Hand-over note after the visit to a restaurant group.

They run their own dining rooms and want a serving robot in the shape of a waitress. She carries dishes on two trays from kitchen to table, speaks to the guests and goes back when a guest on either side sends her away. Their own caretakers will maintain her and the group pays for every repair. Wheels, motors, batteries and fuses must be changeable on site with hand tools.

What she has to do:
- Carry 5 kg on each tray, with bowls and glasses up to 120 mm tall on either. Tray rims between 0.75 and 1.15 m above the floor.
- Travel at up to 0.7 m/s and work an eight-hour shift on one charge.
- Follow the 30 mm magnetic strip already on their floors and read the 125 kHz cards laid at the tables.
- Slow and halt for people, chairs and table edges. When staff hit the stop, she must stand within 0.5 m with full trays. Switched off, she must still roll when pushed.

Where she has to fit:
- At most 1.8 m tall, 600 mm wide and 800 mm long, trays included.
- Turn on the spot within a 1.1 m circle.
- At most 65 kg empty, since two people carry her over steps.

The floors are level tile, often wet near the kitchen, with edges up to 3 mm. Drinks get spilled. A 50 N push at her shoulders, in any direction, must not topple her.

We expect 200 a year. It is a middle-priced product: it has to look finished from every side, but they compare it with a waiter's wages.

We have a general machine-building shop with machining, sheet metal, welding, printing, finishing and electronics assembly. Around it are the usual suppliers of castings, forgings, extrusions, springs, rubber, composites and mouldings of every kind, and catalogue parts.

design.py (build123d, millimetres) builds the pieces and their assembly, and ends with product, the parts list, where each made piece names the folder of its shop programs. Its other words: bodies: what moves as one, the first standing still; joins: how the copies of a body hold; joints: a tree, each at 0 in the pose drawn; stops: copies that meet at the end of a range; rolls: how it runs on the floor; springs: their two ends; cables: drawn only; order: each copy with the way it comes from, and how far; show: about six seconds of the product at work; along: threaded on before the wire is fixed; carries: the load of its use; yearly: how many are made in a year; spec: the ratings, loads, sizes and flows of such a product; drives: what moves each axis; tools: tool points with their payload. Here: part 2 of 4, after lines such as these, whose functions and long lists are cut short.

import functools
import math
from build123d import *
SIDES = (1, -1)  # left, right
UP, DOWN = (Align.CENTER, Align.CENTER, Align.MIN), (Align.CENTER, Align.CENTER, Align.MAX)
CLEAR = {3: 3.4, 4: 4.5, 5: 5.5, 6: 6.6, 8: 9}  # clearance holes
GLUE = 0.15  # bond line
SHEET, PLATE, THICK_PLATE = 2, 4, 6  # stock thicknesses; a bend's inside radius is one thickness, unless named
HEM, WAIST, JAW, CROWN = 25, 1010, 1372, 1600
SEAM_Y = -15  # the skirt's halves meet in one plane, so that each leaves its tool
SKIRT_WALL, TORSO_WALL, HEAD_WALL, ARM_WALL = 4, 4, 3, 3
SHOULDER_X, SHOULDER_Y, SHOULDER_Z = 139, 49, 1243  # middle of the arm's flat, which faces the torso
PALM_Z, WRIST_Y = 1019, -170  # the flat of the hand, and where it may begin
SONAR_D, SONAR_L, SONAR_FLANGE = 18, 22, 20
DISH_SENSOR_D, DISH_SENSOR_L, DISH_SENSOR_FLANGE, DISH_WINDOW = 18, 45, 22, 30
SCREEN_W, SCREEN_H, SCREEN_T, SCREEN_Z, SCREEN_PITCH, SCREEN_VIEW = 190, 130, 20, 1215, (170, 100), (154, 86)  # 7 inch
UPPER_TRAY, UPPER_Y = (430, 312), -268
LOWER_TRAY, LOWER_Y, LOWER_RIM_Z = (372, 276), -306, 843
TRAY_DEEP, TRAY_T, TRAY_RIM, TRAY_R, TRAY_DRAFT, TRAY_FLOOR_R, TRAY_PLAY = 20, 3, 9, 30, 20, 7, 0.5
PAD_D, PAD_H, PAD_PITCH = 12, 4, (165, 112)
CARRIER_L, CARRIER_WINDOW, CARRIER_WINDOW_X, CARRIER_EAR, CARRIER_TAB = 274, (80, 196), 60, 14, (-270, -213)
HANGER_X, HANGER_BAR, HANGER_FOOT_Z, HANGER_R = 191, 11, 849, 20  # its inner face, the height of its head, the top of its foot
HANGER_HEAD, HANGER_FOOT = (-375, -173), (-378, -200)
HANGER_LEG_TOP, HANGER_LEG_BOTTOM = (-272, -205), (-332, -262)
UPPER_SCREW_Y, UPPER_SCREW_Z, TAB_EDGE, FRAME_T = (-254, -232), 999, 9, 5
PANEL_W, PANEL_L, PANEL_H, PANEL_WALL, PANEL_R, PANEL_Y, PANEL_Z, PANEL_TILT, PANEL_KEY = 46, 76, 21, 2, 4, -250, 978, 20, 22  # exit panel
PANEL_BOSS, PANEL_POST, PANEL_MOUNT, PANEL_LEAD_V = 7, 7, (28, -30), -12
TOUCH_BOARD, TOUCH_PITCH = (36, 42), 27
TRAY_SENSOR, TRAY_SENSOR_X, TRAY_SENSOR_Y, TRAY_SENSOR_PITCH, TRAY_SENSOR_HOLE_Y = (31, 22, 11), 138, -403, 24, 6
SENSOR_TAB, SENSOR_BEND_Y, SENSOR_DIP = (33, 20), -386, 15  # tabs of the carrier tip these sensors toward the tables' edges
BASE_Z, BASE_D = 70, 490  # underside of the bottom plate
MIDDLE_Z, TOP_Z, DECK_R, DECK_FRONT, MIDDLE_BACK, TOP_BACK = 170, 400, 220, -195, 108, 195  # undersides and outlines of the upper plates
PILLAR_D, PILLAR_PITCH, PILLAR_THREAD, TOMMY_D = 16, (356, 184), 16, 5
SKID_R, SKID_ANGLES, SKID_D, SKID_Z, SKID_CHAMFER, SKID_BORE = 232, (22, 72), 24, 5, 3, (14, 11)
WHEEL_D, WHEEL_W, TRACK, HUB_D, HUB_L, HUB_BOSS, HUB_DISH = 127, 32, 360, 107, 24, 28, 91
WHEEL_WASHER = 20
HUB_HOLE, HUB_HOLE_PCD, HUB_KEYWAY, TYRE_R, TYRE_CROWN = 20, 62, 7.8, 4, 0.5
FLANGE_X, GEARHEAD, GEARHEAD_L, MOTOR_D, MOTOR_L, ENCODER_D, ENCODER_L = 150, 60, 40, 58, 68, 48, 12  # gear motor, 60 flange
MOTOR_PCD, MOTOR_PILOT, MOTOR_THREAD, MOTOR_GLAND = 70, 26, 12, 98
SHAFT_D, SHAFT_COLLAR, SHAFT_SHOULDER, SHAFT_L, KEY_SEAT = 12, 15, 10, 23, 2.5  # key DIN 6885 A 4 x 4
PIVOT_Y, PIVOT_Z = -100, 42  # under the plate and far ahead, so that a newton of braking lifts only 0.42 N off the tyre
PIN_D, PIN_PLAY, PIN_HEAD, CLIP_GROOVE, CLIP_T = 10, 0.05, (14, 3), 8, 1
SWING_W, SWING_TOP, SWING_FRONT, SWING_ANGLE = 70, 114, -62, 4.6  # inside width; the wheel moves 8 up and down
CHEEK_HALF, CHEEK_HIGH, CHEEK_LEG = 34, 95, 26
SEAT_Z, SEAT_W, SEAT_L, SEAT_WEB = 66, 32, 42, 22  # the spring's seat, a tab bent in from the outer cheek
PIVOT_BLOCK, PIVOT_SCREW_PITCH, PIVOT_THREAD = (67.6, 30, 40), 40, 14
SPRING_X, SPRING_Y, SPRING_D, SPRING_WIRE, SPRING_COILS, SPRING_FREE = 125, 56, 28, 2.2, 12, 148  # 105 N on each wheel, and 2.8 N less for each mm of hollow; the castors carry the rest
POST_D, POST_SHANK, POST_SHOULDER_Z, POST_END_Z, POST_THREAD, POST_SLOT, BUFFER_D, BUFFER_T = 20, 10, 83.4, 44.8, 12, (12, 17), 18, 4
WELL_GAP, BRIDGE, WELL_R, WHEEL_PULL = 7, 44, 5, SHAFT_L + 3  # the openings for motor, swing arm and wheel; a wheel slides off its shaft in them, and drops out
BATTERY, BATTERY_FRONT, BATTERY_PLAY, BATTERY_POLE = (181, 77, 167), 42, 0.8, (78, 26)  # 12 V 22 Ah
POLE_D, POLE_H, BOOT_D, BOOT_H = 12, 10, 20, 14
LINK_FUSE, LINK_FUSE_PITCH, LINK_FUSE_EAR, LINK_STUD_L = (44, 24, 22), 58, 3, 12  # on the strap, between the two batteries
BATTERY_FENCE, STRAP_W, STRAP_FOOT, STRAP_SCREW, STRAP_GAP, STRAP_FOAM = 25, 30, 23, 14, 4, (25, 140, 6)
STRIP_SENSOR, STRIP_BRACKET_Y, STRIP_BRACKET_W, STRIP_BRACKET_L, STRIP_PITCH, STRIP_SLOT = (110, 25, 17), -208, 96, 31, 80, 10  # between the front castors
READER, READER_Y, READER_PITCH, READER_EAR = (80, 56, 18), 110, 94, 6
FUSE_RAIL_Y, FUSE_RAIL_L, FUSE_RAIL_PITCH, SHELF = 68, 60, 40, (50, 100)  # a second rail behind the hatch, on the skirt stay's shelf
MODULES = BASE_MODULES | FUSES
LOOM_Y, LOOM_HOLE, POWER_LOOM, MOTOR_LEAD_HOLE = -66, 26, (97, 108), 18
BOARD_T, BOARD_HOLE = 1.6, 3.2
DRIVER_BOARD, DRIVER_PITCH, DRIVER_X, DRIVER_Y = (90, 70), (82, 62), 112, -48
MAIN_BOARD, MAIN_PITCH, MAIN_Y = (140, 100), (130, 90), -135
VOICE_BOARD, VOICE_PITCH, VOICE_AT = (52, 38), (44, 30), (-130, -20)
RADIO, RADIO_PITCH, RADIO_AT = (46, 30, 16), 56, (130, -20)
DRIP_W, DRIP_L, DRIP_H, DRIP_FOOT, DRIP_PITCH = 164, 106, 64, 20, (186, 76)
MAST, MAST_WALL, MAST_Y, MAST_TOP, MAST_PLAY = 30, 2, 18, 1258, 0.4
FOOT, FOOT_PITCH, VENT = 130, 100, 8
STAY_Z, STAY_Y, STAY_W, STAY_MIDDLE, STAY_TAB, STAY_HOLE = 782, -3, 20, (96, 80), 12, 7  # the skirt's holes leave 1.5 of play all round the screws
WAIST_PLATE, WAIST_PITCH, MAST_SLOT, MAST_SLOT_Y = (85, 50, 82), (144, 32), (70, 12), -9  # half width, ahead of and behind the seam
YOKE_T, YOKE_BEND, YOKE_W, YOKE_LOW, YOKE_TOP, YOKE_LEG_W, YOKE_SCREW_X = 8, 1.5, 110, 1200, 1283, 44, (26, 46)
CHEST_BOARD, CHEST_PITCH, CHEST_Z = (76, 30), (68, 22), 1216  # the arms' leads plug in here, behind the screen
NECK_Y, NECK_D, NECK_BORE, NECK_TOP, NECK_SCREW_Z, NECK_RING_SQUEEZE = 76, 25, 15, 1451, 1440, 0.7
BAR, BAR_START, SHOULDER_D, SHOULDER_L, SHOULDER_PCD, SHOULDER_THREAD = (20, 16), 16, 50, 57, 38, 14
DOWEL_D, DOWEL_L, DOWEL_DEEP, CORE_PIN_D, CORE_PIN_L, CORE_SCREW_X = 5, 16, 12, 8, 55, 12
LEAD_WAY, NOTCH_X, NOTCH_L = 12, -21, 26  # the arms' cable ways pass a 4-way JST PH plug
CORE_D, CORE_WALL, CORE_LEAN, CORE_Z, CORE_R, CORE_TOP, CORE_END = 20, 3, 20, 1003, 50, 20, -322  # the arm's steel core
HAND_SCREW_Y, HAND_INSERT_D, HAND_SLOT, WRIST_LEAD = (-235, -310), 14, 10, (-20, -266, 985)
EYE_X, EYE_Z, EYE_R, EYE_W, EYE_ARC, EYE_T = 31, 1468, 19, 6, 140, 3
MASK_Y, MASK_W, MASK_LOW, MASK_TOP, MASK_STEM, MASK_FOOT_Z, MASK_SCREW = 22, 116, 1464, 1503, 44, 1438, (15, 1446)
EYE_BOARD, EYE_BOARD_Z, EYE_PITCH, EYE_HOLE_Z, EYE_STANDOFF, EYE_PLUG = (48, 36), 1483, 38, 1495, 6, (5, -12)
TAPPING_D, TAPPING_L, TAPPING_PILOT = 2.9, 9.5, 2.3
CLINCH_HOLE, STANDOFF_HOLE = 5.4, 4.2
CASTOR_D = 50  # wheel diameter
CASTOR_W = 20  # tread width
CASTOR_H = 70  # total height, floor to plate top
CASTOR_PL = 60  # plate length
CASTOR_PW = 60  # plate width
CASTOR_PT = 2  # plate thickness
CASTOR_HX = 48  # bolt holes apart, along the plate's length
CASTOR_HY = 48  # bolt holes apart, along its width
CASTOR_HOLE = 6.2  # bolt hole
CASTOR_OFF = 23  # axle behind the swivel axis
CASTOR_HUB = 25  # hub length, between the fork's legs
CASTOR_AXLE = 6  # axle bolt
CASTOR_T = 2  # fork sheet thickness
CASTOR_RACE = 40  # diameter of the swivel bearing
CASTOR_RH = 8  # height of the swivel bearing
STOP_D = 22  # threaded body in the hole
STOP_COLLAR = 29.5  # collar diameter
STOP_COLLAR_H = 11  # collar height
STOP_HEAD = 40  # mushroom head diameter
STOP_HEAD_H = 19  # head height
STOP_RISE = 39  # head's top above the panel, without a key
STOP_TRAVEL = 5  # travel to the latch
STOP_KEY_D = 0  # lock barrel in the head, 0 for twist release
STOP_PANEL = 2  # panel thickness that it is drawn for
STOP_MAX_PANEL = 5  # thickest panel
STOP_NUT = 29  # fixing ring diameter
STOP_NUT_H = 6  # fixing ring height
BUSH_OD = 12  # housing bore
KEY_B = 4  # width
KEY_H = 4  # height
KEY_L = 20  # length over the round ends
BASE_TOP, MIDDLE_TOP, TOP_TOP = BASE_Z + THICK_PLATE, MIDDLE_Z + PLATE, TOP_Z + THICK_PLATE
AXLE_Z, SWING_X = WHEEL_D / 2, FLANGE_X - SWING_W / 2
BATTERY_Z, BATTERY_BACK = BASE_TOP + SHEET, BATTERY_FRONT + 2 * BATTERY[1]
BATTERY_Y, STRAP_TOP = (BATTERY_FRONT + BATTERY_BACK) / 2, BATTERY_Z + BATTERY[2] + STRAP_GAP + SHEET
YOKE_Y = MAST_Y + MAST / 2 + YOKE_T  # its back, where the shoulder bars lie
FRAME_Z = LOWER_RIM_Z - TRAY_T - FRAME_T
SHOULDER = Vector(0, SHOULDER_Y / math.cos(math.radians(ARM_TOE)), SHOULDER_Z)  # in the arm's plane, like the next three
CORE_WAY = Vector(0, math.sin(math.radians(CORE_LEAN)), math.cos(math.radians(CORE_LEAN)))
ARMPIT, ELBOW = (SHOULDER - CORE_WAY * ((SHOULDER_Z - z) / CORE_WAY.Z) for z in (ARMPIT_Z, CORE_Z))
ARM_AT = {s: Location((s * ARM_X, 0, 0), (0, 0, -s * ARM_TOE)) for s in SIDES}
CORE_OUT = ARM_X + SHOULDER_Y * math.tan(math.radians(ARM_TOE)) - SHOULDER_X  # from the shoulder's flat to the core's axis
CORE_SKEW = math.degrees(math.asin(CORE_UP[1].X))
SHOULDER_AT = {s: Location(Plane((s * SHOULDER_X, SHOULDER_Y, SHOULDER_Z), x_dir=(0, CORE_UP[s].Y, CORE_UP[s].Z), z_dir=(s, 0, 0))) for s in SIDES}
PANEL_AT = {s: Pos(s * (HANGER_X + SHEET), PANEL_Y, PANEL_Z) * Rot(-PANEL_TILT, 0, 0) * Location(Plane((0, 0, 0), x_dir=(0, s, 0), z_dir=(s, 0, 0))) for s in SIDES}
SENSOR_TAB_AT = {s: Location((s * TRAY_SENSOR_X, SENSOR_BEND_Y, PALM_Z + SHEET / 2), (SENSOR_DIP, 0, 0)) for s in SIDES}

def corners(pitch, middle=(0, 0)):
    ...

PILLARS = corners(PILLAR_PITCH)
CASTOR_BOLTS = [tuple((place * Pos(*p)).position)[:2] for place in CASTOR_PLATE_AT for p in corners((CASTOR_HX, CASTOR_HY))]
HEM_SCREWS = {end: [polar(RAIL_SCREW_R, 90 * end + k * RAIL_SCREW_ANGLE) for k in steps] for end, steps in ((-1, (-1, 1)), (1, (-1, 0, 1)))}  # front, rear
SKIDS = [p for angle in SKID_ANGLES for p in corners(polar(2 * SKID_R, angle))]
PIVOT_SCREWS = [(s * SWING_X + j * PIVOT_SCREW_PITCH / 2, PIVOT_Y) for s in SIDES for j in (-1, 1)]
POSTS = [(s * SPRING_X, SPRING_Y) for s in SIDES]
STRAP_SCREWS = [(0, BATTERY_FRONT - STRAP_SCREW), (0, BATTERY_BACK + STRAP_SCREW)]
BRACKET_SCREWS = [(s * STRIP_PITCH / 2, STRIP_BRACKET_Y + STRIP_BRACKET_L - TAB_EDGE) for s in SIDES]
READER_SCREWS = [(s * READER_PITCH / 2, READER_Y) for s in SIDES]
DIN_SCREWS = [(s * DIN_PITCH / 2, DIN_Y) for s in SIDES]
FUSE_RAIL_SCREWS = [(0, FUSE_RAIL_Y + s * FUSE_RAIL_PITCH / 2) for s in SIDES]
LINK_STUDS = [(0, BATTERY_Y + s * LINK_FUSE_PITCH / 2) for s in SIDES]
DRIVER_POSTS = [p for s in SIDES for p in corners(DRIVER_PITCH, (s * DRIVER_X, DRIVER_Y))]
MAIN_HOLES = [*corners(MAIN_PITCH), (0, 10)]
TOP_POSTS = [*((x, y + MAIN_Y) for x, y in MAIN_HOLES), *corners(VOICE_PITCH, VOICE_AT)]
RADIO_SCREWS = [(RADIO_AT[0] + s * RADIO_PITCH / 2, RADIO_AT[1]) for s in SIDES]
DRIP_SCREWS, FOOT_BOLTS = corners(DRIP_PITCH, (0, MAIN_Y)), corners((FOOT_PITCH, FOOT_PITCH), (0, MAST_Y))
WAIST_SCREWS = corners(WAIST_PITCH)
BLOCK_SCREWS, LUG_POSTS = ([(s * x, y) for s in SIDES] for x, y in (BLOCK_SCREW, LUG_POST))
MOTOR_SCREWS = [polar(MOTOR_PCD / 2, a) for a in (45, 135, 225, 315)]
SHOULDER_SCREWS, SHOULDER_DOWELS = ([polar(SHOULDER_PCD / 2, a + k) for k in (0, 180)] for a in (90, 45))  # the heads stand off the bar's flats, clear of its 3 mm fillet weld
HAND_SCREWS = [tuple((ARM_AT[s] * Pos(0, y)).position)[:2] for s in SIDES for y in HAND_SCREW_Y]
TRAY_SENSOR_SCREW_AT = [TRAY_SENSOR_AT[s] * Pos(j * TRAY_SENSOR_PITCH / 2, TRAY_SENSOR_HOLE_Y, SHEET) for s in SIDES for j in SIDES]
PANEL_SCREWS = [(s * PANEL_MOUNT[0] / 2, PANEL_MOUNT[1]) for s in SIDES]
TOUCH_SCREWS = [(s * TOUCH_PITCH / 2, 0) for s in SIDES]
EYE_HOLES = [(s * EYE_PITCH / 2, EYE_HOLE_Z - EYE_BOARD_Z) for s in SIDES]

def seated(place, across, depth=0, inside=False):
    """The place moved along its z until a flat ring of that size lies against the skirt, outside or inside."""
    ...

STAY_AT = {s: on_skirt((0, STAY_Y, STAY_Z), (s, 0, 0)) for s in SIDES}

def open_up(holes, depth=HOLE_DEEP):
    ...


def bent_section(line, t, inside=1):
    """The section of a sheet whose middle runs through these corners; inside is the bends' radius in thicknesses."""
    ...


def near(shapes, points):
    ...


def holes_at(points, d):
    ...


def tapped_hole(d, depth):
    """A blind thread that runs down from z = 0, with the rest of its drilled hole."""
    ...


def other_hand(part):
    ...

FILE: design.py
# ---- Base
def make_bottom_plate():
    with BuildPart() as plate:
        with BuildSketch():
            Circle(BASE_D / 2)
            with BuildSketch(mode=Mode.SUBTRACT) as wells:  # for motor, wheel, swing arm and the spring's seat
                with Locations((BRIDGE / 2, 0)):
                    Rectangle(TRACK / 2 - BRIDGE / 2, GEARHEAD + 2 * WELL_GAP + 2, align=(Align.MIN, Align.CENTER))
                with Locations((TRACK / 2 - WHEEL_W / 2 - WELL_GAP, 0)):
                    Rectangle(WELL_GAP + WHEEL_W + WHEEL_PULL, WHEEL_D + 2 * WELL_GAP, align=(Align.MIN, Align.CENTER))
                with Locations((TRACK / 2, 0)):
                    Rectangle(TRACK / 2 - FLANGE_X + SWING_W + 2 * PLATE, WHEEL_D / 2 + WELL_GAP, align=(Align.MAX, Align.MAX))
                    Rectangle(TRACK / 2 - FLANGE_X + SEAT_L + WELL_R, WHEEL_D / 2 + WELL_GAP, align=(Align.MAX, Align.MIN))
                with Locations((FLANGE_X - SEAT_L - WELL_R, 0)):
                    Rectangle(SEAT_L + 4 * WELL_R, SPRING_Y + SEAT_W / 2 + WELL_GAP + 2, align=(Align.MIN, Align.MIN))
                fillet(wells.vertices(), WELL_R - 1)
                mirror(about=Plane.YZ)
            holes_at(PILLARS, CLEAR[8])
            holes_at([*CASTOR_BOLTS, *PIVOT_SCREWS], CLEAR[6])
            holes_at(SKIDS, 8)  # M8
            holes_at([*STRAP_SCREWS, *HEM_SCREWS[1], *HEM_SCREWS[-1]], 6)  # M6
            holes_at([*BRACKET_SCREWS, *READER_SCREWS], 4)  # M4
            holes_at([(0, LOOM_Y)], LOOM_HOLE)
        extrude(amount=THICK_PLATE)
    return plate.part


def make_skid():
    """Hangs from the bottom plate just clear of the floor, on a sunk screw."""
    with BuildPart() as skid:
        Cylinder(SKID_D / 2, BASE_Z - SKID_Z, align=UP)
        chamfer(skid.edges().sort_by(Axis.Z)[0], SKID_CHAMFER)
        chamfer(skid.edges().sort_by(Axis.Z)[-1], 0.5)
        with Locations(Rot(180, 0, 0)):
            CounterBoreHole(CLEAR[8] / 2, SKID_BORE[0] / 2, SKID_BORE[1])
    return skid.part


def deck_outline(back):
    with BuildSketch() as deck:
        Circle(DECK_R)
        with Locations((0, DECK_FRONT)):
            Rectangle(2 * DECK_R + 2, back - DECK_FRONT, align=(Align.CENTER, Align.MIN), mode=Mode.INTERSECT)
        fillet(deck.vertices(), 16)
        holes_at(PILLARS, CLEAR[8])
    return deck.face()


def make_middle_plate():
    with BuildPart() as plate:
        with BuildSketch():
            add(deck_outline(MIDDLE_BACK))
            with Locations((0, BATTERY_FRONT - WELL_R)):  # the batteries stand through it
                RectangleRounded(BATTERY[0] + 2 * WELL_GAP, BATTERY_BACK, WELL_R, align=(Align.CENTER, Align.MIN), mode=Mode.SUBTRACT)
                RectangleRounded(STRAP_W + 2 * WELL_R, 2 * STRAP_FOOT, WELL_R, mode=Mode.SUBTRACT)
            holes_at(POSTS, CLEAR[6])
            holes_at(DRIVER_POSTS, 3)  # M3
            holes_at([(0, LOOM_Y)], LOOM_HOLE)
            holes_at([(s * (FLANGE_X - MOTOR_GLAND), 0) for s in SIDES], MOTOR_LEAD_HOLE)
        extrude(amount=PLATE)
    return plate.part


def make_top_plate():
    with BuildPart() as plate:
        with BuildSketch():
            add(deck_outline(TOP_BACK))
            holes_at(FOOT_BOLTS, CLEAR[8])
            holes_at([*DRIP_SCREWS, *RADIO_SCREWS, *DIN_SCREWS], 4)  # M4
            holes_at(TOP_POSTS, 3)  # M3
            holes_at([(0, LOOM_Y), POWER_LOOM], LOOM_HOLE)
        extrude(amount=THICK_PLATE)
    return plate.part


def make_pillar(length):
    with BuildPart() as pillar:
        Cylinder(PILLAR_D / 2, length, align=UP)
        chamfer(pillar.edges().filter_by(GeomType.CIRCLE), 0.5)
        with Locations(Pos(0, 0, length), Rot(180, 0, 0)):
            add(tapped_hole(8, PILLAR_THREAD), mode=Mode.SUBTRACT)
        with Locations(Location((0, 0, length / 2), (90, 0, 0))):
            Hole(TOMMY_D / 2)
    return pillar.part


def make_lower_pillar():
    return make_pillar(MIDDLE_Z - BASE_TOP)


def make_upper_pillar():
    return make_pillar(TOP_Z - MIDDLE_TOP)


def make_pivot_block():
    """Hangs under the bottom plate."""
    with BuildPart() as block:
        Box(*PIVOT_BLOCK, align=DOWN)
        with Locations(Location((0, 0, PIVOT_Z - BASE_Z), (0, 90, 0))):
            Cylinder(BUSH_OD / 2, PIVOT_BLOCK[0], mode=Mode.SUBTRACT)  # H7
        chamfer(block.edges().filter_by(GeomType.CIRCLE), 0.5)
        with GridLocations(PIVOT_SCREW_PITCH, 0, 2, 1):
            add(tapped_hole(6, PIVOT_THREAD), mode=Mode.SUBTRACT)
    return block.part


def make_swing_arm_left():
    """A channel over the gearhead. Both cheeks reach down through the bottom plate and ahead to the pivot; the outer one also back to the spring."""
    outer, inner, top = FLANGE_X + PLATE / 2, FLANGE_X - SWING_W - PLATE / 2, SWING_TOP - PLATE / 2
    foot, leg, back, seat = AXLE_Z - CHEEK_HALF, SWING_FRONT + CHEEK_LEG, SPRING_Y + SEAT_W / 2, SEAT_Z - PLATE / 2
    eye, tail, relief = PIVOT_Z - foot, SEAT_Z - 2.5 * PLATE, back - SEAT_W - CHEEK_HALF
    ahead = [(CHEEK_HALF, SWING_TOP), (SWING_FRONT, SWING_TOP), (SWING_FRONT, PIVOT_Z + eye), (PIVOT_Y, PIVOT_Z + eye), (PIVOT_Y, foot)]
    with BuildPart() as arm:
        with BuildSketch(Plane.XZ.offset(-CHEEK_HALF)):
            add(bent_section([(inner, foot), (inner, top), (outer, top), (outer, foot)], PLATE))
        extrude(amount=CHEEK_HALF - PIVOT_Y + eye)
        with BuildSketch(Plane.XZ.offset(-back)):
            add(bent_section([(FLANGE_X - SEAT_L, seat), (outer, seat), (outer, foot)], PLATE))
        extrude(amount=SEAT_W)
        with Locations((outer, CHEEK_HALF, foot)):
            Box(PLATE, relief, tail - foot, align=(Align.CENTER, Align.MIN, Align.MIN))
        with Locations(Location((outer, CHEEK_HALF + relief / 2, tail), (0, 90, 0))):  # relief for the seat's bend
            Cylinder(relief / 2, PLATE, mode=Mode.SUBTRACT)
        with BuildSketch(Plane.YZ.offset(FLANGE_X - SEAT_L - PLATE / 2)) as flange:  # the outer cheek is the motor's flange plate
            Polygon(*ahead, (CHEEK_HALF, foot), (back, SEAT_Z - SEAT_WEB), (back, SWING_TOP), align=None)
            fillet(near(flange.vertices(), [ahead[2], (back, SEAT_Z - SEAT_WEB)]), 2 * WELL_R)
            with Locations((PIVOT_Y, PIVOT_Z)):
                Circle(eye)
            with Locations((0, AXLE_Z)):
                Circle(MOTOR_PILOT / 2 + 0.15, mode=Mode.SUBTRACT)
                Rectangle(SHAFT_COLLAR + 2, GEARHEAD + 2 * PLATE + 2, align=(Align.CENTER, Align.MAX), mode=Mode.SUBTRACT)  # the motor comes out downward
                holes_at(MOTOR_SCREWS, CLEAR[5])
        with BuildSketch(Plane.YZ.offset(FLANGE_X - SEAT_L - PLATE / 2)) as stay:
            Polygon(*ahead, (leg, foot), (leg, CHEEK_HIGH), (CHEEK_HALF, CHEEK_HIGH), align=None)
            fillet(near(stay.vertices(), [ahead[2], (leg, foot), (leg, CHEEK_HIGH)]), 2 * WELL_R)
            with Locations((PIVOT_Y, PIVOT_Z)):
                Circle(eye)
        cheeks = [extrude(flange.sketch, amount=SWING_W, dir=(1, 0, 0), mode=Mode.PRIVATE), extrude(stay.sketch, amount=SWING_W, dir=(-1, 0, 0), mode=Mode.PRIVATE)]
        add(cheeks[0] + cheeks[1], mode=Mode.INTERSECT)
        with Locations(Location((SWING_X, PIVOT_Y, PIVOT_Z), (0, 90, 0))):
            Cylinder(PIN_D / 2, 2 * SWING_W, mode=Mode.SUBTRACT)  # reamed in line
        with BuildSketch(Plane.XY.offset(SEAT_Z), mode=Mode.PRIVATE) as slot:
            with Locations((SPRING_X, SPRING_Y)):
                SlotOverall(POST_SLOT[1], POST_SLOT[0], rotation=90)
        extrude(slot.sketch, amount=-PLATE, mode=Mode.SUBTRACT)
    return arm.part


def make_swing_arm_right():
    return other_hand(make_swing_arm_left())


PIN_GRIP = SWING_W + 2 * PLATE + 0.6
PIN_L = PIN_GRIP + CLIP_T + 2.4


def make_pivot_pin():
    with BuildPart() as pin:
        Cylinder(PIN_HEAD[0] / 2, PIN_HEAD[1], align=DOWN)
        Cylinder((PIN_D - PIN_PLAY) / 2, PIN_L, align=UP)
        chamfer([pin.edges().sort_by(Axis.Z)[k] for k in (0, -1)], 0.5)
        with BuildSketch(Plane.XY.offset(PIN_GRIP)):  # for a DIN 6799 clip
            Circle(PIN_D)
            Circle(CLIP_GROOVE / 2, mode=Mode.SUBTRACT)
        extrude(amount=CLIP_T + 0.05, mode=Mode.SUBTRACT)
    return pin.part


def make_spring_post():
    with BuildPart() as post:
        Cylinder(POST_D / 2, MIDDLE_Z - POST_SHOULDER_Z, align=DOWN)
        Cylinder(POST_SHANK / 2, MIDDLE_Z - POST_END_Z, align=DOWN)
        chamfer([post.edges().sort_by(Axis.Z)[k] for k in (0, -1)], 0.5)
        with Locations(Pos(0, 0, 0), Location((0, 0, POST_END_Z - MIDDLE_Z), (180, 0, 0))):
            add(tapped_hole(6, POST_THREAD), mode=Mode.SUBTRACT)
    return post.part


def make_ring(outside, inside, length):
    with BuildPart() as part:
        with BuildSketch():
            Circle(outside / 2)
            Circle(inside / 2, mode=Mode.SUBTRACT)
        extrude(amount=length)
    return part.part


def make_buffer():
    return make_ring(BUFFER_D, POST_SHANK, BUFFER_T)


def make_spring():
    return make_ring(SPRING_D, SPRING_D - 2 * SPRING_WIRE, MIDDLE_Z - SEAT_Z)


RIM_START = TRACK / 2 - WHEEL_W / 2 - FLANGE_X - SHAFT_SHOULDER  # from the hub's inner end


def make_wheel_hub():
    with BuildPart() as hub:
        with BuildSketch(Plane.XZ) as section:
            rim, end = HUB_D / 2 - GLUE / 3, RIM_START + WHEEL_W
            Polygon((SHAFT_D / 2, 0), (HUB_BOSS / 2, 0), (HUB_BOSS / 2, RIM_START), (rim, RIM_START), (rim, end), (HUB_DISH / 2, end), (HUB_DISH / 2, HUB_L), (SHAFT_D / 2, HUB_L), align=None)
            chamfer(near(section.vertices(), [(SHAFT_D / 2, 0), (rim, RIM_START), (rim, end)]), 0.5)
        revolve(axis=Axis.Z)
        with PolarLocations(HUB_HOLE_PCD / 2, 6, 30):
            Hole(HUB_HOLE / 2)
        Box(HUB_KEYWAY, KEY_B, HUB_L, align=(Align.MIN, Align.CENTER, Align.MIN), mode=Mode.SUBTRACT)
    return hub.part


def make_wheel_washer():
    return make_ring(WHEEL_WASHER, CLEAR[5], PLATE)


def make_tyre():
    with BuildPart() as tyre:
        with BuildSketch(Plane.XZ) as section:
            shoulders = [(WHEEL_D / 2 - TYRE_CROWN, s * WHEEL_W / 2) for s in SIDES]
            with BuildLine():
                Polyline(shoulders[0], (HUB_D / 2, WHEEL_W / 2), (HUB_D / 2, -WHEEL_W / 2), shoulders[1])
                ThreePointArc(shoulders[1], (WHEEL_D / 2, 0), shoulders[0])
            make_face()
            fillet(near(section.vertices(), shoulders), TYRE_R)
        revolve(axis=Axis.Z)
    return tyre.part


def make_battery_tray():
    side = BATTERY[0] / 2 + BATTERY_PLAY + SHEET / 2
    with BuildPart() as tray:
        with BuildSketch(Plane.XZ.offset(-BATTERY_BACK)):
            add(bent_section([(-side, BATTERY_FENCE), (-side, SHEET / 2), (side, SHEET / 2), (side, BATTERY_FENCE)], SHEET))
        extrude(amount=BATTERY_BACK - BATTERY_FRONT)
        with BuildSketch():  # tongues under the strap's feet
            with Locations((0, BATTERY_Y)):
                RectangleRounded(STRAP_W, BATTERY_BACK - BATTERY_FRONT + 2 * STRAP_FOOT, 3)
            holes_at(STRAP_SCREWS, CLEAR[6])
        extrude(amount=SHEET)
    return tray.part


def make_battery_strap():
    front, back, low, top = BATTERY_FRONT - BATTERY_PLAY - SHEET / 2, BATTERY_BACK + BATTERY_PLAY + SHEET / 2, SHEET / 2, BATTERY[2] + STRAP_GAP + SHEET / 2
    with BuildPart() as strap:
        with BuildSketch(Plane.YZ):
            add(bent_section([(BATTERY_FRONT - STRAP_FOOT, low), (front, low), (front, top), (back, top), (back, low), (BATTERY_BACK + STRAP_FOOT, low)], SHEET))
        extrude(amount=STRAP_W / 2, both=True)
        with Locations(*STRAP_SCREWS):
            Hole(CLEAR[6] / 2)
        with Locations(*LINK_STUDS):
            Hole(4 / 2)
    return strap.part


STRIP_Z = HEM + STRIP_SENSOR[2] / 2 + 1


def make_strip_bracket():
    with BuildPart() as bracket:
        with BuildSketch(Plane.YZ):
            add(bent_section([(STRIP_BRACKET_Y + STRIP_BRACKET_L, BASE_Z - SHEET / 2), (STRIP_BRACKET_Y, BASE_Z - SHEET / 2), (STRIP_BRACKET_Y, HEM)], SHEET))
        extrude(amount=STRIP_BRACKET_W / 2, both=True)
        with Locations(*BRACKET_SCREWS):
            Hole(CLEAR[4] / 2, 2 * BASE_Z)
        with BuildSketch(Plane.XZ.offset(-STRIP_BRACKET_Y)):  # the sensor's height is set in these slots
            with Locations(*((s * STRIP_PITCH / 2, STRIP_Z + 2) for s in SIDES)):
                SlotOverall(STRIP_SLOT, CLEAR[4], rotation=90)
        extrude(amount=SHEET, both=True, mode=Mode.SUBTRACT)
    return bracket.part


def make_drip_cover():
    side, low, top = (DRIP_W - SHEET) / 2, SHEET / 2, DRIP_H - SHEET / 2
    with BuildPart() as cover:
        with BuildSketch(Plane.XZ):
            add(bent_section([(-DRIP_W / 2 - DRIP_FOOT, low), (-side, low), (-side, top), (side, top), (side, low), (DRIP_W / 2 + DRIP_FOOT, low)], SHEET))
        extrude(amount=DRIP_L / 2, both=True)
        with Locations(*corners(DRIP_PITCH)):
            Hole(CLEAR[4] / 2)
    return cover.part


def make_board(size, holes):
    with BuildPart() as board:
        with BuildSketch():
            RectangleRounded(*size, 2)
            holes_at(holes, BOARD_HOLE)
        extrude(amount=BOARD_T)
    return board.part


def make_main_board():
    return make_board(MAIN_BOARD, MAIN_HOLES)


def make_driver_board():
    return make_board(DRIVER_BOARD, corners(DRIVER_PITCH))


def make_chest_board():
    return make_board(CHEST_BOARD, corners(CHEST_PITCH))


def make_eye_board():
    return make_board(EYE_BOARD, EYE_HOLES)


def make_touch_board():
    return make_board(TOUCH_BOARD, TOUCH_SCREWS)


# ---- Mast
def make_mast():
    with BuildPart() as tube:
        with BuildSketch():
            RectangleRounded(MAST, MAST, 2 * MAST_WALL)
            RectangleRounded(MAST - 2 * MAST_WALL, MAST - 2 * MAST_WALL, MAST_WALL, mode=Mode.SUBTRACT)
        extrude(amount=MAST_TOP - TOP_TOP - THICK_PLATE)
    return tube.part


def make_mast_foot():
    with BuildPart() as foot:
        with BuildSketch():
            RectangleRounded(FOOT, FOOT, 12)
            holes_at(corners((FOOT_PITCH, FOOT_PITCH)), CLEAR[8])
            holes_at([(0, 0)], VENT)
        extrude(amount=THICK_PLATE)
    return foot.part


def mast_openings():
    with Locations((0, MAST_Y)):
        RectangleRounded(MAST + MAST_PLAY, MAST + MAST_PLAY, 2 * MAST_WALL, mode=Mode.SUBTRACT)
    with Locations((0, MAST_SLOT_Y)):  # for the loom
        SlotOverall(*MAST_SLOT, mode=Mode.SUBTRACT)


def make_waist_plate():
    half, ahead, behind = WAIST_PLATE
    with BuildPart() as plate:
        with BuildSketch():
            with BuildLine():
                EllipticalCenterArc((0, SEAM_Y), half, behind, start_angle=0, arc_size=180)
                EllipticalCenterArc((0, SEAM_Y), half, ahead, start_angle=180, arc_size=180)
            make_face()
            mast_openings()
            holes_at(WAIST_SCREWS, CLEAR[4])
            holes_at([*BLOCK_SCREWS, *LUG_POSTS], 4)  # M4
        extrude(amount=PLATE)
    return plate.part


STAY_TAB_AT = {s: seated(STAY_AT[s], STAY_W, SKIRT_WALL, inside=True) * Pos(0, 0, -0.05) for s in SIDES}  # the outer faces of the stay's ends
STAY_BEND = {s: Plane(STAY_TAB_AT[s]).from_local_coords((0, STAY_TAB, -SHEET / 2)) for s in SIDES}
STAY_TOP = STAY_BEND[1].Z + SHEET / 2


def make_skirt_stay():
    tab, bend = Plane(STAY_TAB_AT[1]), STAY_BEND[1]
    across = Plane(bend, x_dir=Vector(tab.z_dir.X, tab.z_dir.Y), z_dir=-tab.x_dir)
    end = across.to_local_coords(tab.from_local_coords((0, -TAB_EDGE, -SHEET / 2)))
    root = [tuple(across.from_local_coords((-STAY_W, 0, k * STAY_W / 2)))[:2] for k in (1, -1)]
    with BuildPart() as stay:
        with BuildSketch(across):
            add(bent_section([(-STAY_W, 0), (0, 0), (end.X, end.Y)], SHEET))
        extrude(amount=STAY_W / 2, both=True)
        with Locations(STAY_TAB_AT[1]):
            Hole(CLINCH_HOLE / 2, SHEET + 1)
        mirror(about=Plane.YZ)
        with BuildSketch(Plane.XY.offset(bend.Z)):
            half = [(STAY_MIDDLE[0] / 2, MAST_Y - STAY_MIDDLE[1] / 2), *root, (STAY_MIDDLE[0] / 2, MAST_Y + STAY_MIDDLE[1] / 2), (SHELF[0] / 2, SHELF[1])]
            Polygon(*half, *((-x, y) for x, y in half[::-1]), align=None)
            mast_openings()
            holes_at(FUSE_RAIL_SCREWS, CLINCH_HOLE)
        extrude(amount=SHEET / 2, both=True)
    return stay.part


def make_yoke():
    y, z = YOKE_Y - YOKE_T / 2, YOKE_TOP - YOKE_T / 2
    with BuildPart() as yoke:
        with BuildSketch(Plane.YZ):
            add(bent_section([(y, YOKE_LOW), (y, z), (NECK_Y, z)], YOKE_T, YOKE_BEND))
        extrude(amount=YOKE_LEG_W / 2, both=True)
        with BuildSketch(Plane.XY.offset(YOKE_TOP)):
            with Locations((0, NECK_Y)):
                Circle(YOKE_LEG_W / 2)
        extrude(amount=-YOKE_T)
        with Locations((0, NECK_Y, YOKE_TOP)):
            Hole(NECK_BORE / 2)
        with BuildSketch(Plane.XZ.offset(-YOKE_Y)):
            with Locations((0, YOKE_LOW)):
                RectangleRounded(YOKE_W, MAST_TOP - YOKE_LOW, YOKE_T, align=(Align.CENTER, Align.MIN))
            holes_at([(s * x, SHOULDER_Z) for s in SIDES for x in YOKE_SCREW_X], 6)  # M6
            holes_at(corners(CHEST_PITCH, (0, CHEST_Z)), 3)  # M3
        extrude(amount=YOKE_T)
    return yoke.part


NECK_SCREW_AT = Location((0, -NECK_D / 2, NECK_SCREW_Z - YOKE_TOP), (90, 0, 0))


def make_neck_tube():
    with BuildPart() as tube:
        add(make_ring(NECK_D, NECK_BORE, NECK_TOP - YOKE_TOP))
        with Locations(NECK_SCREW_AT):
            Hole(6 / 2, NECK_D / 2)  # M6, in the front wall
    return tube.part


BAR_L = SHOULDER_X - THICK_PLATE - BAR_START


def make_shoulder_bar():
    with BuildPart() as bar:
        Box(*BAR, BAR_L, align=UP)
        with Locations(*(Location((0, 0, x - BAR_START), (90, 0, 0)) for x in YOKE_SCREW_X)):
            Cylinder(CLEAR[6] / 2, BAR[1], mode=Mode.SUBTRACT)
    return bar.part


def lead_notch(mode=Mode.ADD):
    with Locations((NOTCH_X - LEAD_WAY / 2, 0)):
        SlotCenterToCenter(LEAD_WAY, LEAD_WAY, mode=mode)


def make_shoulder_flange():
    with BuildPart() as flange:
        with BuildSketch():
            Circle(SHOULDER_D / 2)
            holes_at(SHOULDER_SCREWS, CLEAR[6])
            holes_at(SHOULDER_DOWELS, DOWEL_D)  # H7, reamed after welding
            lead_notch(Mode.SUBTRACT)
        extrude(amount=THICK_PLATE)
    return flange.part


CORE_BORE_AT = Location((0, 0, CORE_OUT), (0, 90 - CORE_SKEW, 0))
CORE_PIN_AT = {s: ARM_AT[s].inverse() * SHOULDER_AT[s] * Pos(0, 0, CORE_OUT) for s in SIDES}  # in the arm's plane


def make_shoulder_block():
    """A cross pin carries the core and sets its height and toe-in; the set screw only takes up the bore's play."""
    with BuildPart() as block:
        Cylinder(SHOULDER_D / 2, SHOULDER_L, align=UP)
        chamfer(block.edges().filter_by(GeomType.CIRCLE), 1)
        with Locations(CORE_BORE_AT):
            Cylinder(CORE_D / 2 + 0.1, 2 * SHOULDER_D, mode=Mode.SUBTRACT)
        Hole(CORE_PIN_D / 2)  # H7
        with Locations((CORE_SCREW_X, 0)):
            Cylinder(8 / 2, CORE_OUT, align=UP, mode=Mode.SUBTRACT)  # M8 set screw
        with Locations(*(Location((*p, 0), (180, 0, 0)) for p in SHOULDER_SCREWS)):
            add(tapped_hole(6, SHOULDER_THREAD), mode=Mode.SUBTRACT)
        with Locations(*SHOULDER_DOWELS):
            Cylinder(DOWEL_D / 2, DOWEL_DEEP, align=UP, mode=Mode.SUBTRACT)  # H7
        with BuildSketch():  # the leads drop from here into the arm
            lead_notch()
        extrude(amount=NOTCH_L, mode=Mode.SUBTRACT)
    return block.part

def make_arm_core_left():
    with BuildPart() as core:
        with BuildLine() as path:
            FilletPolyline(SHOULDER + CORE_WAY * CORE_TOP, ELBOW, (0, CORE_END, CORE_Z), radius=CORE_R)
        with BuildSketch(Plane((0, CORE_END, CORE_Z), z_dir=(0, 1, 0))):
            Circle(CORE_D / 2)
            Circle(CORE_D / 2 - CORE_WALL, mode=Mode.SUBTRACT)
        sweep(path=path.line)
        with Locations(*((0, y, CORE_Z) for y in HAND_SCREW_Y)):
            Cylinder(6 / 2, 2 * CORE_D, mode=Mode.SUBTRACT)  # M6 through both walls
        with Locations(CORE_PIN_AT[1]):
            Cylinder(CORE_PIN_D / 2, 2 * CORE_D, mode=Mode.SUBTRACT)  # H7, drilled in one jig with the hand's holes
    return core.part


def make_arm_core_right():
    return other_hand(make_arm_core_left())


def make_hand_insert():
    return make_ring(HAND_INSERT_D, CLEAR[6], PALM_Z - CORE_Z - CORE_D / 2)


# ---- Eyes
def eye_outline(width):
    with BuildSketch() as eye:
        SlotArc(CenterArc((0, 0), EYE_R, 90 - EYE_ARC / 2, EYE_ARC), width)
    return eye.face()


def make_eye():
    with BuildPart() as lens:
        extrude(eye_outline(EYE_W), amount=EYE_T, dir=(0, 0, 1))
    return lens.part


def make_eye_mask():
    with BuildPart() as mask:
        with BuildSketch(Plane.XZ.offset(-MASK_Y)) as face:
            half = [(MASK_STEM / 2, MASK_FOOT_Z), (MASK_W / 2 - 2, MASK_LOW), (MASK_W / 2, MASK_TOP)]
            Polygon(*half, *((-x, z) for x, z in half[::-1]), align=None)
            fillet(face.vertices(), 4)
            with Locations(*((s * EYE_X, EYE_Z) for s in SIDES)):
                add(eye_outline(EYE_W + 2 * GLUE), mode=Mode.SUBTRACT)
            holes_at([(s * EYE_X + x, EYE_HOLE_Z) for s in SIDES for x, _ in EYE_HOLES], STANDOFF_HOLE)
            holes_at([(s * MASK_SCREW[0], MASK_SCREW[1]) for s in SIDES], CLEAR[4])
        extrude(amount=-SHEET)
    return mask.part


# ---- Trays and their frame
TRAY_LEAN = math.tan(math.radians(TRAY_DRAFT))
TRAY_CORNER = TRAY_R - TRAY_RIM - (TRAY_DEEP - TRAY_T) * TRAY_LEAN  # radius of the outside's corners at the floor


def tray_body(size, depth=0):
    """What lies above the tray's underside, or above the surface so far over it, from floor to rim."""
    floor, rim = depth, TRAY_DEEP - TRAY_T + depth
    radius = TRAY_CORNER - depth * math.tan(math.radians(45 - TRAY_DRAFT / 2))
    with BuildPart() as body:
        with BuildSketch(Plane.XY.offset(floor)):
            RectangleRounded(size[0] - 2 * (TRAY_R - radius), size[1] - 2 * (TRAY_R - radius), radius)
        extrude(amount=rim - floor, taper=-TRAY_DRAFT)
        fillet(body.edges().group_by(Axis.Z)[0], TRAY_FLOOR_R - depth)
        with Locations((0, 0, rim)):
            Box(size[0] + 60, size[1] + 60, TRAY_DEEP, align=UP)
        fillet(body.faces().filter_by(Axis.Z).sort_by(Axis.Z)[1].inner_wires()[0].edges(), 2 + depth)
    return body.part


def make_tray(size):
    with BuildPart() as tray:
        with BuildSketch():
            RectangleRounded(*size, TRAY_R)
        extrude(amount=TRAY_DEEP)
        add(tray_body(size), mode=Mode.INTERSECT)
        add(tray_body(size, TRAY_T), mode=Mode.SUBTRACT)
    return tray.part


def make_upper_tray():
    return make_tray(UPPER_TRAY)


def make_lower_tray():
    return make_tray(LOWER_TRAY)


def make_carrier():
    middle, side = PALM_Z + SHEET / 2, HANGER_X - SHEET / 2
    ear = TRAY_CORNER - (PAD_H + SHEET / 2) * TRAY_LEAN + (TRAY_PLAY + SHEET / 2) * math.hypot(1, TRAY_LEAN)
    with BuildPart() as carrier:
        with BuildSketch(Plane.XY.offset(PALM_Z)):
            with Locations((0, UPPER_Y)):
                RectangleRounded(2 * (HANGER_X + SHEET), CARRIER_L, 10)
                with GridLocations(2 * CARRIER_WINDOW_X, 0, 2, 1):
                    RectangleRounded(*CARRIER_WINDOW, 20, mode=Mode.SUBTRACT)
            with Locations(*((s * HANGER_X, sum(CARRIER_TAB) / 2) for s in SIDES)):  # relief for the tabs
                RectangleRounded(7 * SHEET, CARRIER_TAB[1] - CARRIER_TAB[0] + 2 * SHEET, SHEET / 2, mode=Mode.SUBTRACT)
            with Locations(*((s * TRAY_SENSOR_X, SENSOR_BEND_Y + 2 * SHEET) for s in SIDES)):
                RectangleRounded(SENSOR_TAB[0] + 2 * SHEET, 2 * SENSOR_TAB[1], SHEET / 2, align=(Align.CENTER, Align.MAX), mode=Mode.SUBTRACT)
            with Locations(*HAND_SCREWS):
                SlotOverall(HAND_SLOT, CLEAR[6], mode=Mode.SUBTRACT)
        extrude(amount=SHEET)
        for s in SIDES:  # tabs for the sensors
            tip = (SENSOR_TAB_AT[s] * Pos(0, -SENSOR_TAB[1])).position
            with BuildSketch(Plane.YZ.offset(s * TRAY_SENSOR_X)):
                add(bent_section([(SENSOR_BEND_Y + 3 * SHEET, middle), (SENSOR_BEND_Y, middle), (tip.Y, tip.Z)], SHEET))
            extrude(amount=SENSOR_TAB[0] / 2, both=True)
        open_up([(place, CLEAR[3]) for place in TRAY_SENSOR_SCREW_AT])
        for s in SIDES:  # tabs for the hangers
            with BuildSketch(Plane.XZ.offset(-CARRIER_TAB[1])):
                add(bent_section([(s * (side - 5 * SHEET), middle), (s * side, middle), (s * side, UPPER_SCREW_Z - TAB_EDGE)], SHEET))
            extrude(amount=CARRIER_TAB[1] - CARRIER_TAB[0])
        with Locations(*(Location((0, y, UPPER_SCREW_Z), (0, 90, 0)) for y in UPPER_SCREW_Y)):
            Cylinder(CLINCH_HOLE / 2, 2 * HANGER_X, mode=Mode.SUBTRACT)
        for x, y in corners([size - 2 * TRAY_R for size in UPPER_TRAY]):  # an ear at each corner locates the tray
            out = Vector(math.copysign(1, x), math.copysign(1, y)).normalized()
            with BuildSketch(Plane((x, UPPER_Y + y, middle), x_dir=out, z_dir=out.cross(Vector(0, 0, 1)))):
                add(bent_section([(0, 0), (ear, 0), (ear + CARRIER_EAR * TRAY_LEAN, CARRIER_EAR)], SHEET))
            extrude(amount=CARRIER_EAR / 2, both=True)
        fillet([edge for edge in carrier.edges() if edge.center().Z > PALM_Z + CARRIER_EAR and edge.length < 2 * SHEET], 4)
    return carrier.part


def make_hanger():
    top, bottom = PALM_Z - HANGER_BAR, HANGER_FOOT_Z
    throats = [(HANGER_LEG_TOP[1], top), (HANGER_LEG_BOTTOM[1], bottom), (HANGER_LEG_BOTTOM[0], bottom), (HANGER_LEG_TOP[0], top)]
    foot = [(HANGER_FOOT[1], bottom), (HANGER_FOOT[1], FRAME_Z), (HANGER_FOOT[0], FRAME_Z), (HANGER_FOOT[0], bottom)]
    head = [(HANGER_HEAD[0], top), (HANGER_HEAD[0], PALM_Z), (HANGER_HEAD[1], PALM_Z), (HANGER_HEAD[1], top)]
    on_panel = lambda p: tuple((PANEL_AT[1] * Pos(*p)).position)[1:]
    with BuildPart() as hanger:
        with BuildSketch(Plane.YZ) as outline:
            Polygon(*(head + throats[:2] + foot + throats[2:])[::-1], align=None)
            fillet(near(outline.vertices(), throats), HANGER_R)
            fillet(near(outline.vertices(), head + foot), SHEET)
            holes_at([(y, UPPER_SCREW_Z) for y in UPPER_SCREW_Y], CLEAR[4])
            holes_at([on_panel(p) for p in PANEL_SCREWS], CLEAR[3])
            holes_at([on_panel((0, PANEL_LEAD_V))], LEAD_WAY)
        extrude(amount=SHEET / 2, both=True)
    return hanger.part


def make_lower_frame():
    ledge = TRAY_RIM - 3 * TRAY_PLAY
    with BuildPart() as frame:
        with BuildSketch():
            with Locations((0, sum(HANGER_FOOT) / 2)):  # lands for the hangers' feet
                Rectangle(2 * HANGER_X, HANGER_FOOT[1] - HANGER_FOOT[0] - 2 * SHEET)
            with Locations((0, LOWER_Y)):  # the tray hangs in the opening by its rim
                RectangleRounded(*LOWER_TRAY, TRAY_R)
                RectangleRounded(*(size - 2 * ledge for size in LOWER_TRAY), TRAY_R - ledge, mode=Mode.SUBTRACT)
        extrude(amount=FRAME_T)
    return frame.part


PANEL_DECK = PANEL_H - PANEL_WALL


def make_panel_case():
    with BuildPart() as case:
        with BuildSketch():
            RectangleRounded(PANEL_W, PANEL_L, PANEL_R)
        extrude(amount=PANEL_H)
        with BuildSketch():
            RectangleRounded(PANEL_W - 2 * PANEL_WALL, PANEL_L - 2 * PANEL_WALL, PANEL_R - PANEL_WALL)
        extrude(amount=PANEL_DECK, mode=Mode.SUBTRACT)
        Hole(PANEL_KEY / 2 - 2)  # the key is lit through this window
        for places, height in ((PANEL_SCREWS, PANEL_DECK), (TOUCH_SCREWS, PANEL_POST)):
            with Locations(*((x, y, PANEL_DECK - height) for x, y in places)):
                Cylinder(PANEL_BOSS / 2, height, align=UP)
                Cylinder(TAPPING_PILOT / 2, PANEL_POST + PANEL_WALL, align=UP, mode=Mode.SUBTRACT)
    return case.part


def make_panel_face():
    with BuildPart() as face:
        with BuildSketch():
            RectangleRounded(PANEL_W, PANEL_L, PANEL_R)
            Circle(PANEL_KEY / 2 + GLUE, mode=Mode.SUBTRACT)
        extrude(amount=SHEET)
    return face.part


def make_panel_key():
    with BuildPart() as key:
        Cylinder(PANEL_KEY / 2, SHEET, align=UP)
    return key.part


# ---- Bought units
def make_gear_motor():
    """Brushed motor, 20:1 gearhead and encoder; the flange lies on z = 0."""
    with BuildPart() as motor:
        with BuildSketch():
            RectangleRounded(GEARHEAD, GEARHEAD, 5)
        extrude(amount=-GEARHEAD_L)
        Cylinder(MOTOR_D / 2, GEARHEAD_L + MOTOR_L, align=DOWN)
        Cylinder(ENCODER_D / 2, GEARHEAD_L + MOTOR_L + ENCODER_L, align=DOWN)
        chamfer([edge for k in (0, 2) for edge in motor.edges().group_by(Axis.Z)[k].sort_by(SortBy.LENGTH)[-1:]], 2)
        Cylinder(MOTOR_PILOT / 2, PLATE, align=UP)
        with Locations(Location((0, 0, -MOTOR_GLAND), (0, 90, 0))):
            Cylinder(6, MOTOR_D / 2 + 6, align=UP)  # cable outlet
        Cylinder(SHAFT_COLLAR / 2 + 0.05, 2 * SHAFT_L, mode=Mode.SUBTRACT)
        with Locations(*MOTOR_SCREWS):
            Cylinder(5 / 2, MOTOR_THREAD, align=DOWN, mode=Mode.SUBTRACT)
    return motor.part


KEY_AT = Location(Plane((SHAFT_D / 2 - KEY_SEAT, 0, SHAFT_SHOULDER + SHAFT_L / 2), x_dir=(0, 0, 1), z_dir=(1, 0, 0)))


def make_motor_shaft():
    with BuildPart() as shaft:
        with Locations((0, 0, SHAFT_SHOULDER)):
            Cylinder(SHAFT_COLLAR / 2, SHAFT_SHOULDER + SHAFT_L - 0.1, align=DOWN)
            Cylinder(SHAFT_D / 2 - 0.01, SHAFT_L, align=UP)
        chamfer(shaft.edges().sort_by(Axis.Z)[-1], 0.5)
        with BuildSketch(Plane(KEY_AT)):
            SlotOverall(KEY_L, KEY_B)
        extrude(amount=KEY_H, mode=Mode.SUBTRACT)
        with Locations((0, 0, SHAFT_SHOULDER + SHAFT_L)):
            Cylinder(5 / 2, MOTOR_THREAD, align=DOWN, mode=Mode.SUBTRACT)
    return shaft.part


def make_battery():
    with BuildPart() as battery:
        Box(*BATTERY, align=UP)
        chamfer(battery.edges(), 2)
        with Locations(*((s * BATTERY_POLE[0], BATTERY_POLE[1], BATTERY[2]) for s in SIDES)):
            Box(26, 26, BOOT_H, align=DOWN, mode=Mode.SUBTRACT)
        with Locations(*((s * BATTERY_POLE[0], BATTERY_POLE[1], BATTERY[2] - BOOT_H) for s in SIDES)):
            Cylinder(POLE_D / 2, POLE_H, align=UP)
    return battery.part


def make_pole_boot():
    with BuildPart() as boot:
        Cylinder(BOOT_D / 2, BOOT_H, align=UP)
        fillet(boot.edges().sort_by(Axis.Z)[-1], 3)
        Cylinder(POLE_D / 2 - 0.15, POLE_H + 2, align=UP, mode=Mode.SUBTRACT)
        Hole(5 / 2)  # for the lead
    return boot.part


def make_battery_fuse():
    return make_eared_box(LINK_FUSE, LINK_FUSE_PITCH, LINK_FUSE_EAR)


def make_strip_sensor():
    with BuildPart() as sensor:
        Box(*STRIP_SENSOR, align=(Align.CENTER, Align.MAX, Align.CENTER))
        fillet(sensor.edges().filter_by(Axis.X), 1.5)
        with Locations(*(Location((s * STRIP_PITCH / 2, 0, 0), (90, 0, 0)) for s in SIDES)):
            Cylinder(4 / 2, 9, align=UP, mode=Mode.SUBTRACT)
    return sensor.part


def make_eared_box(size, pitch, ear):
    """A potted unit with a screw ear at each end; the ears' backs lie on z = 0."""
    with BuildPart() as box:
        with BuildSketch():
            RectangleRounded(*size[:2], 4)
        extrude(amount=size[2])
        with BuildSketch():
            SlotCenterToCenter(pitch, 12)
            holes_at([(s * pitch / 2, 0) for s in SIDES], CLEAR[4])
        extrude(amount=ear)
    return box.part


def make_card_reader():
    return make_eared_box(READER, READER_PITCH, READER_EAR)


def make_radio():
    with BuildPart() as radio:
        add(make_eared_box(RADIO, RADIO_PITCH, SHEET))
        with Locations((RADIO[0] / 4, 0, RADIO[2])):
            Cylinder(4, 50, align=UP)  # aerial
    return radio.part


def make_voice_board():
    with BuildPart() as board:
        add(make_board(VOICE_BOARD, corners(VOICE_PITCH)))
        with Locations((0, 0, BOARD_T)):
            Box(30, 16, 3, align=UP)
            with GridLocations(0, VOICE_PITCH[1], 1, 2):
                Box(12, 6, 7, align=UP)  # sockets
    return board.part


DIN_W, DIN_H = 35, 7.5


def make_din_rail(length, pitch):
    with BuildPart() as rail:
        with BuildSketch(Plane.YZ):
            half = [(13.5, 0), (13.5, DIN_H - 1), (DIN_W / 2, DIN_H - 1), (DIN_W / 2, DIN_H), (12.5, DIN_H), (12.5, 1)]
            Polygon(*half, *((-y, z) for y, z in half[::-1]), align=None)
        extrude(amount=length / 2, both=True)
        with GridLocations(pitch, 0, 2, 1):
            Hole(CLEAR[4] / 2)
    return rail.part


def terminal(name, end, way):
    """The mouth of one of a rail module's four terminals, from the module's own origin."""
    _, width, length, height = MODULES[name]
    return Vector(way * width / 4, end * (length / 2 - 7), DIN_H + 0.65 * height)


def make_rail_module(name):
    _, width, length, height = MODULES[name]
    with BuildPart() as module:
        with BuildSketch(Plane.YZ):
            shoulder, lip = terminal(name, 1, 1).Z, DIN_W / 2
            catch = [(lip, 20), (lip, DIN_H - 1), (lip - 0.6, DIN_H - 1), (lip + 0.4, 3), (lip + 1.5, 3), (lip + 1.5, 20)]
            half = [(lip - 1, DIN_H), (lip - 1, 20), *catch, (lip + 3, 20), (lip + 3, 3), (length / 2, 3), (length / 2, shoulder), (length / 2 - 14, shoulder), (length / 2 - 16, DIN_H + height)]
            Polygon(*half, *((-y, z) for y, z in half[::-1]), align=None)
        extrude(amount=width / 2, both=True)
        with Locations(*(terminal(name, end, way) for end in SIDES for way in SIDES)):
            Hole(2.5, 6)
    return module.part


def make_barrel_sensor(d, length, flange):
    with BuildPart() as sensor:
        Cylinder(flange / 2, 1.5, align=UP)
        chamfer(sensor.edges().sort_by(Axis.Z)[-1], 1)
        Cylinder(d / 2, length, align=DOWN)
        with Locations((0, 0, 1.5)):
            Hole(d / 2 - 2, 0.5)
    return sensor.part


def make_sonar():
    return make_barrel_sensor(SONAR_D, SONAR_L, SONAR_FLANGE)


def make_dish_sensor():
    return make_barrel_sensor(DISH_SENSOR_D, DISH_SENSOR_L, DISH_SENSOR_FLANGE)


def make_tray_sensor():
    with BuildPart() as sensor:
        Box(*TRAY_SENSOR, align=DOWN)
        fillet(sensor.edges().filter_by(Axis.Z), 2)
        with Locations(*((s * TRAY_SENSOR_PITCH / 2, TRAY_SENSOR_HOLE_Y) for s in SIDES)):
            Hole(3 / 2)
        with Locations(*(Location((s * 6, -TRAY_SENSOR[1] / 2, -TRAY_SENSOR[2] / 2), (90, 0, 0)) for s in SIDES)):
            Hole(3.5, 0.8)  # lenses
    return sensor.part


SCREEN_SEAT = 8  # under the screws' heads


def make_screen_case():
    with BuildPart() as case:
        with BuildSketch():
            RectangleRounded(SCREEN_W, SCREEN_H, 12)
        extrude(amount=SCREEN_T)
        fillet(case.edges().group_by(Axis.Z)[-1], 4)
        with Locations((0, 0, SCREEN_T)):
            Box(*SCREEN_VIEW, 3, align=DOWN, mode=Mode.SUBTRACT)
            with Locations(*corners(SCREEN_PITCH)):
                CounterBoreHole(CLEAR[4] / 2, 4.2, SCREEN_T - SCREEN_SEAT)
    return case.part


def make_screen_glass():
    with BuildPart() as glass:
        with Locations((0, 0, SCREEN_T - 3)):
            Box(*SCREEN_VIEW, 2, align=UP)
    return glass.part


def make_castor_plate():
    with BuildPart() as plate:
        with Locations((0, 0, -CASTOR_PT / 2)):
            Box(CASTOR_PL, CASTOR_PW, CASTOR_PT)
        fillet(plate.edges().filter_by(Axis.Z), 2.5 * CASTOR_PT)
        with GridLocations(CASTOR_HX, CASTOR_HY, 2, 2):
            Hole(CASTOR_HOLE / 2)
        with Locations((0, 0, -CASTOR_PT)):  # upper ball race
            Cone(0.36 * CASTOR_RACE, 0.46 * CASTOR_RACE, 0.45 * CASTOR_RH, rotation=(180, 0, 0), align=(Align.CENTER, Align.CENTER, Align.MIN))
        floor = CASTOR_PT + CASTOR_RH + CASTOR_T
        with Locations((0, 0, -floor / 2 - 0.2)):  # king pin, riveted under the fork
            Cylinder(CASTOR_AXLE / 2 + 1, floor + 0.4 - CASTOR_PT)
        with Locations((0, 0, -floor - 0.2)):
            Cone(0.8 * CASTOR_AXLE + 1, 0.6 * CASTOR_AXLE, 0.3 * CASTOR_AXLE, rotation=(180, 0, 0), align=(Align.CENTER, Align.CENTER, Align.MIN))
        Cylinder(0.8 * CASTOR_AXLE, CASTOR_PT, mode=Mode.SUBTRACT)  # the pin's head lies sunk in the plate
    return plate.part


def make_castor_fork():
    top, axle = -CASTOR_PT - CASTOR_RH, CASTOR_D / 2 - CASTOR_H
    with BuildPart() as fork:
        with BuildSketch(Plane.YZ):  # bent sheet: a crown and two legs
            with Locations((0, top - CASTOR_H)):
                RectangleRounded(CASTOR_HUB + 2 * CASTOR_T, 2 * CASTOR_H, 2.5 * CASTOR_T)
                RectangleRounded(CASTOR_HUB, 2 * CASTOR_H - 2 * CASTOR_T, 1.5 * CASTOR_T, mode=Mode.SUBTRACT)
        extrude(amount=2 * CASTOR_D, both=True)
        with BuildSketch(Plane.XZ):  # outline from the side
            with Locations((-CASTOR_OFF, axle)):
                Circle(1.3 * CASTOR_AXLE)
            with Locations((0, top - CASTOR_RH / 2)):
                Rectangle(CASTOR_RACE, CASTOR_RH)
            make_hull()
        extrude(amount=CASTOR_D, both=True, mode=Mode.INTERSECT)
        with Locations((0, 0, top)):  # lower ball race
            Cone(CASTOR_RACE / 2, 0.46 * CASTOR_RACE, 0.5 * CASTOR_RH, align=(Align.CENTER, Align.CENTER, Align.MIN))
        with Locations((0, 0, top)):
            Cylinder(CASTOR_AXLE / 2 + 1.1, 3 * CASTOR_RH, mode=Mode.SUBTRACT)
        with Locations(Location((-CASTOR_OFF, 0, axle), (90, 0, 0))):
            Cylinder(CASTOR_AXLE / 2, CASTOR_HUB + 2 * CASTOR_T + 1.6 * CASTOR_AXLE)
        for side in (-1, 1):  # bolt head and nut
            with BuildSketch(Plane((-CASTOR_OFF, side * (CASTOR_HUB / 2 + CASTOR_T), axle), (1, 0, 0), (0, side, 0))):
                RegularPolygon(0.8 * CASTOR_AXLE, 6, major_radius=False)
            extrude(amount=0.65 * CASTOR_AXLE)
    return fork.part


def make_castor_wheel():
    with BuildPart() as wheel:
        with Locations(Location((-CASTOR_OFF, 0, CASTOR_D / 2 - CASTOR_H), (90, 0, 0))):
            Cylinder(CASTOR_D / 2, CASTOR_W)
        fillet(wheel.edges().filter_by(GeomType.CIRCLE), 0.16 * CASTOR_W)
        for side in (-1, 1):
            with Locations(Location((-CASTOR_OFF, side * CASTOR_W / 2, CASTOR_D / 2 - CASTOR_H), (90, 0, 0))):
                Cylinder(0.38 * CASTOR_D, 0.06 * CASTOR_W, mode=Mode.SUBTRACT)  # the rim lies in from the tread
                Cylinder(0.33 * CASTOR_D, 0.6 * CASTOR_W, mode=Mode.SUBTRACT)
        with Locations(Location((-CASTOR_OFF, 0, CASTOR_D / 2 - CASTOR_H), (90, 0, 0))):
            Cylinder(0.9 * CASTOR_AXLE + 2, CASTOR_HUB - 0.4)
            Cylinder(CASTOR_AXLE / 2 + 0.1, 2 * CASTOR_HUB, mode=Mode.SUBTRACT)
    return wheel.part


def make_stop_body():
    with BuildPart() as body:
        Cylinder(STOP_COLLAR / 2, STOP_COLLAR_H, align=(Align.CENTER, Align.CENTER, Align.MIN))
        fillet(body.edges().group_by(Axis.Z)[-1], 1.2)
        Cylinder(STOP_D / 2, STOP_MAX_PANEL + STOP_NUT_H + 2, rotation=(180, 0, 0), align=(Align.CENTER, Align.CENTER, Align.MIN))
        with Locations((0, 0, STOP_COLLAR_H)):
            Cylinder(0.41 * STOP_D + 0.15, 2 * STOP_TRAVEL + 2, mode=Mode.SUBTRACT)  # the head's stem slides here
    return body.part


def make_stop_head():
    with BuildPart() as head:
        with Locations((0, 0, STOP_RISE - STOP_HEAD_H / 2)):
            Cylinder(STOP_HEAD / 2, STOP_HEAD_H)
        fillet(head.edges().group_by(Axis.Z)[-1], 0.5 * STOP_HEAD_H)
        fillet(head.edges().group_by(Axis.Z)[0], 1.5)
        with Locations((0, 0, STOP_COLLAR_H - 0.8)):
            Cylinder(0.41 * STOP_D, STOP_RISE - STOP_COLLAR_H - 2, align=(Align.CENTER, Align.CENTER, Align.MIN))
        if STOP_KEY_D:
            with Locations((0, 0, STOP_RISE - 1)):
                Cylinder(STOP_KEY_D / 2, 5, align=(Align.CENTER, Align.CENTER, Align.MIN))
            with Locations((0, 0, STOP_RISE + 4)):
                Box(2, 0.55 * STOP_KEY_D, 6, mode=Mode.SUBTRACT)  # keyway
        else:
            with BuildSketch(Plane.XY.offset(STOP_RISE)):  # arrows that show the way to turn
                for a in (0, 120, 240):
                    SlotArc(CenterArc((0, 0), 0.19 * STOP_HEAD, a, 60), 0.035 * STOP_HEAD)
                    with Locations(Location((0.19 * STOP_HEAD * math.cos(math.radians(a)), 0.19 * STOP_HEAD * math.sin(math.radians(a)), 0), (0, 0, a + 30))):
                        RegularPolygon(0.07 * STOP_HEAD, 3)
            extrude(amount=-0.7, mode=Mode.SUBTRACT)
    return head.part


def make_stop_nut():
    with BuildPart() as nut:
        with Locations((0, 0, -STOP_PANEL - STOP_NUT_H / 2)):
            Cylinder(STOP_NUT / 2, STOP_NUT_H)
            with PolarLocations(STOP_NUT / 2, 12):
                Cylinder(0.05 * STOP_NUT, STOP_NUT_H, mode=Mode.SUBTRACT)
            Cylinder(STOP_D / 2, STOP_NUT_H, mode=Mode.SUBTRACT)
    return nut.part
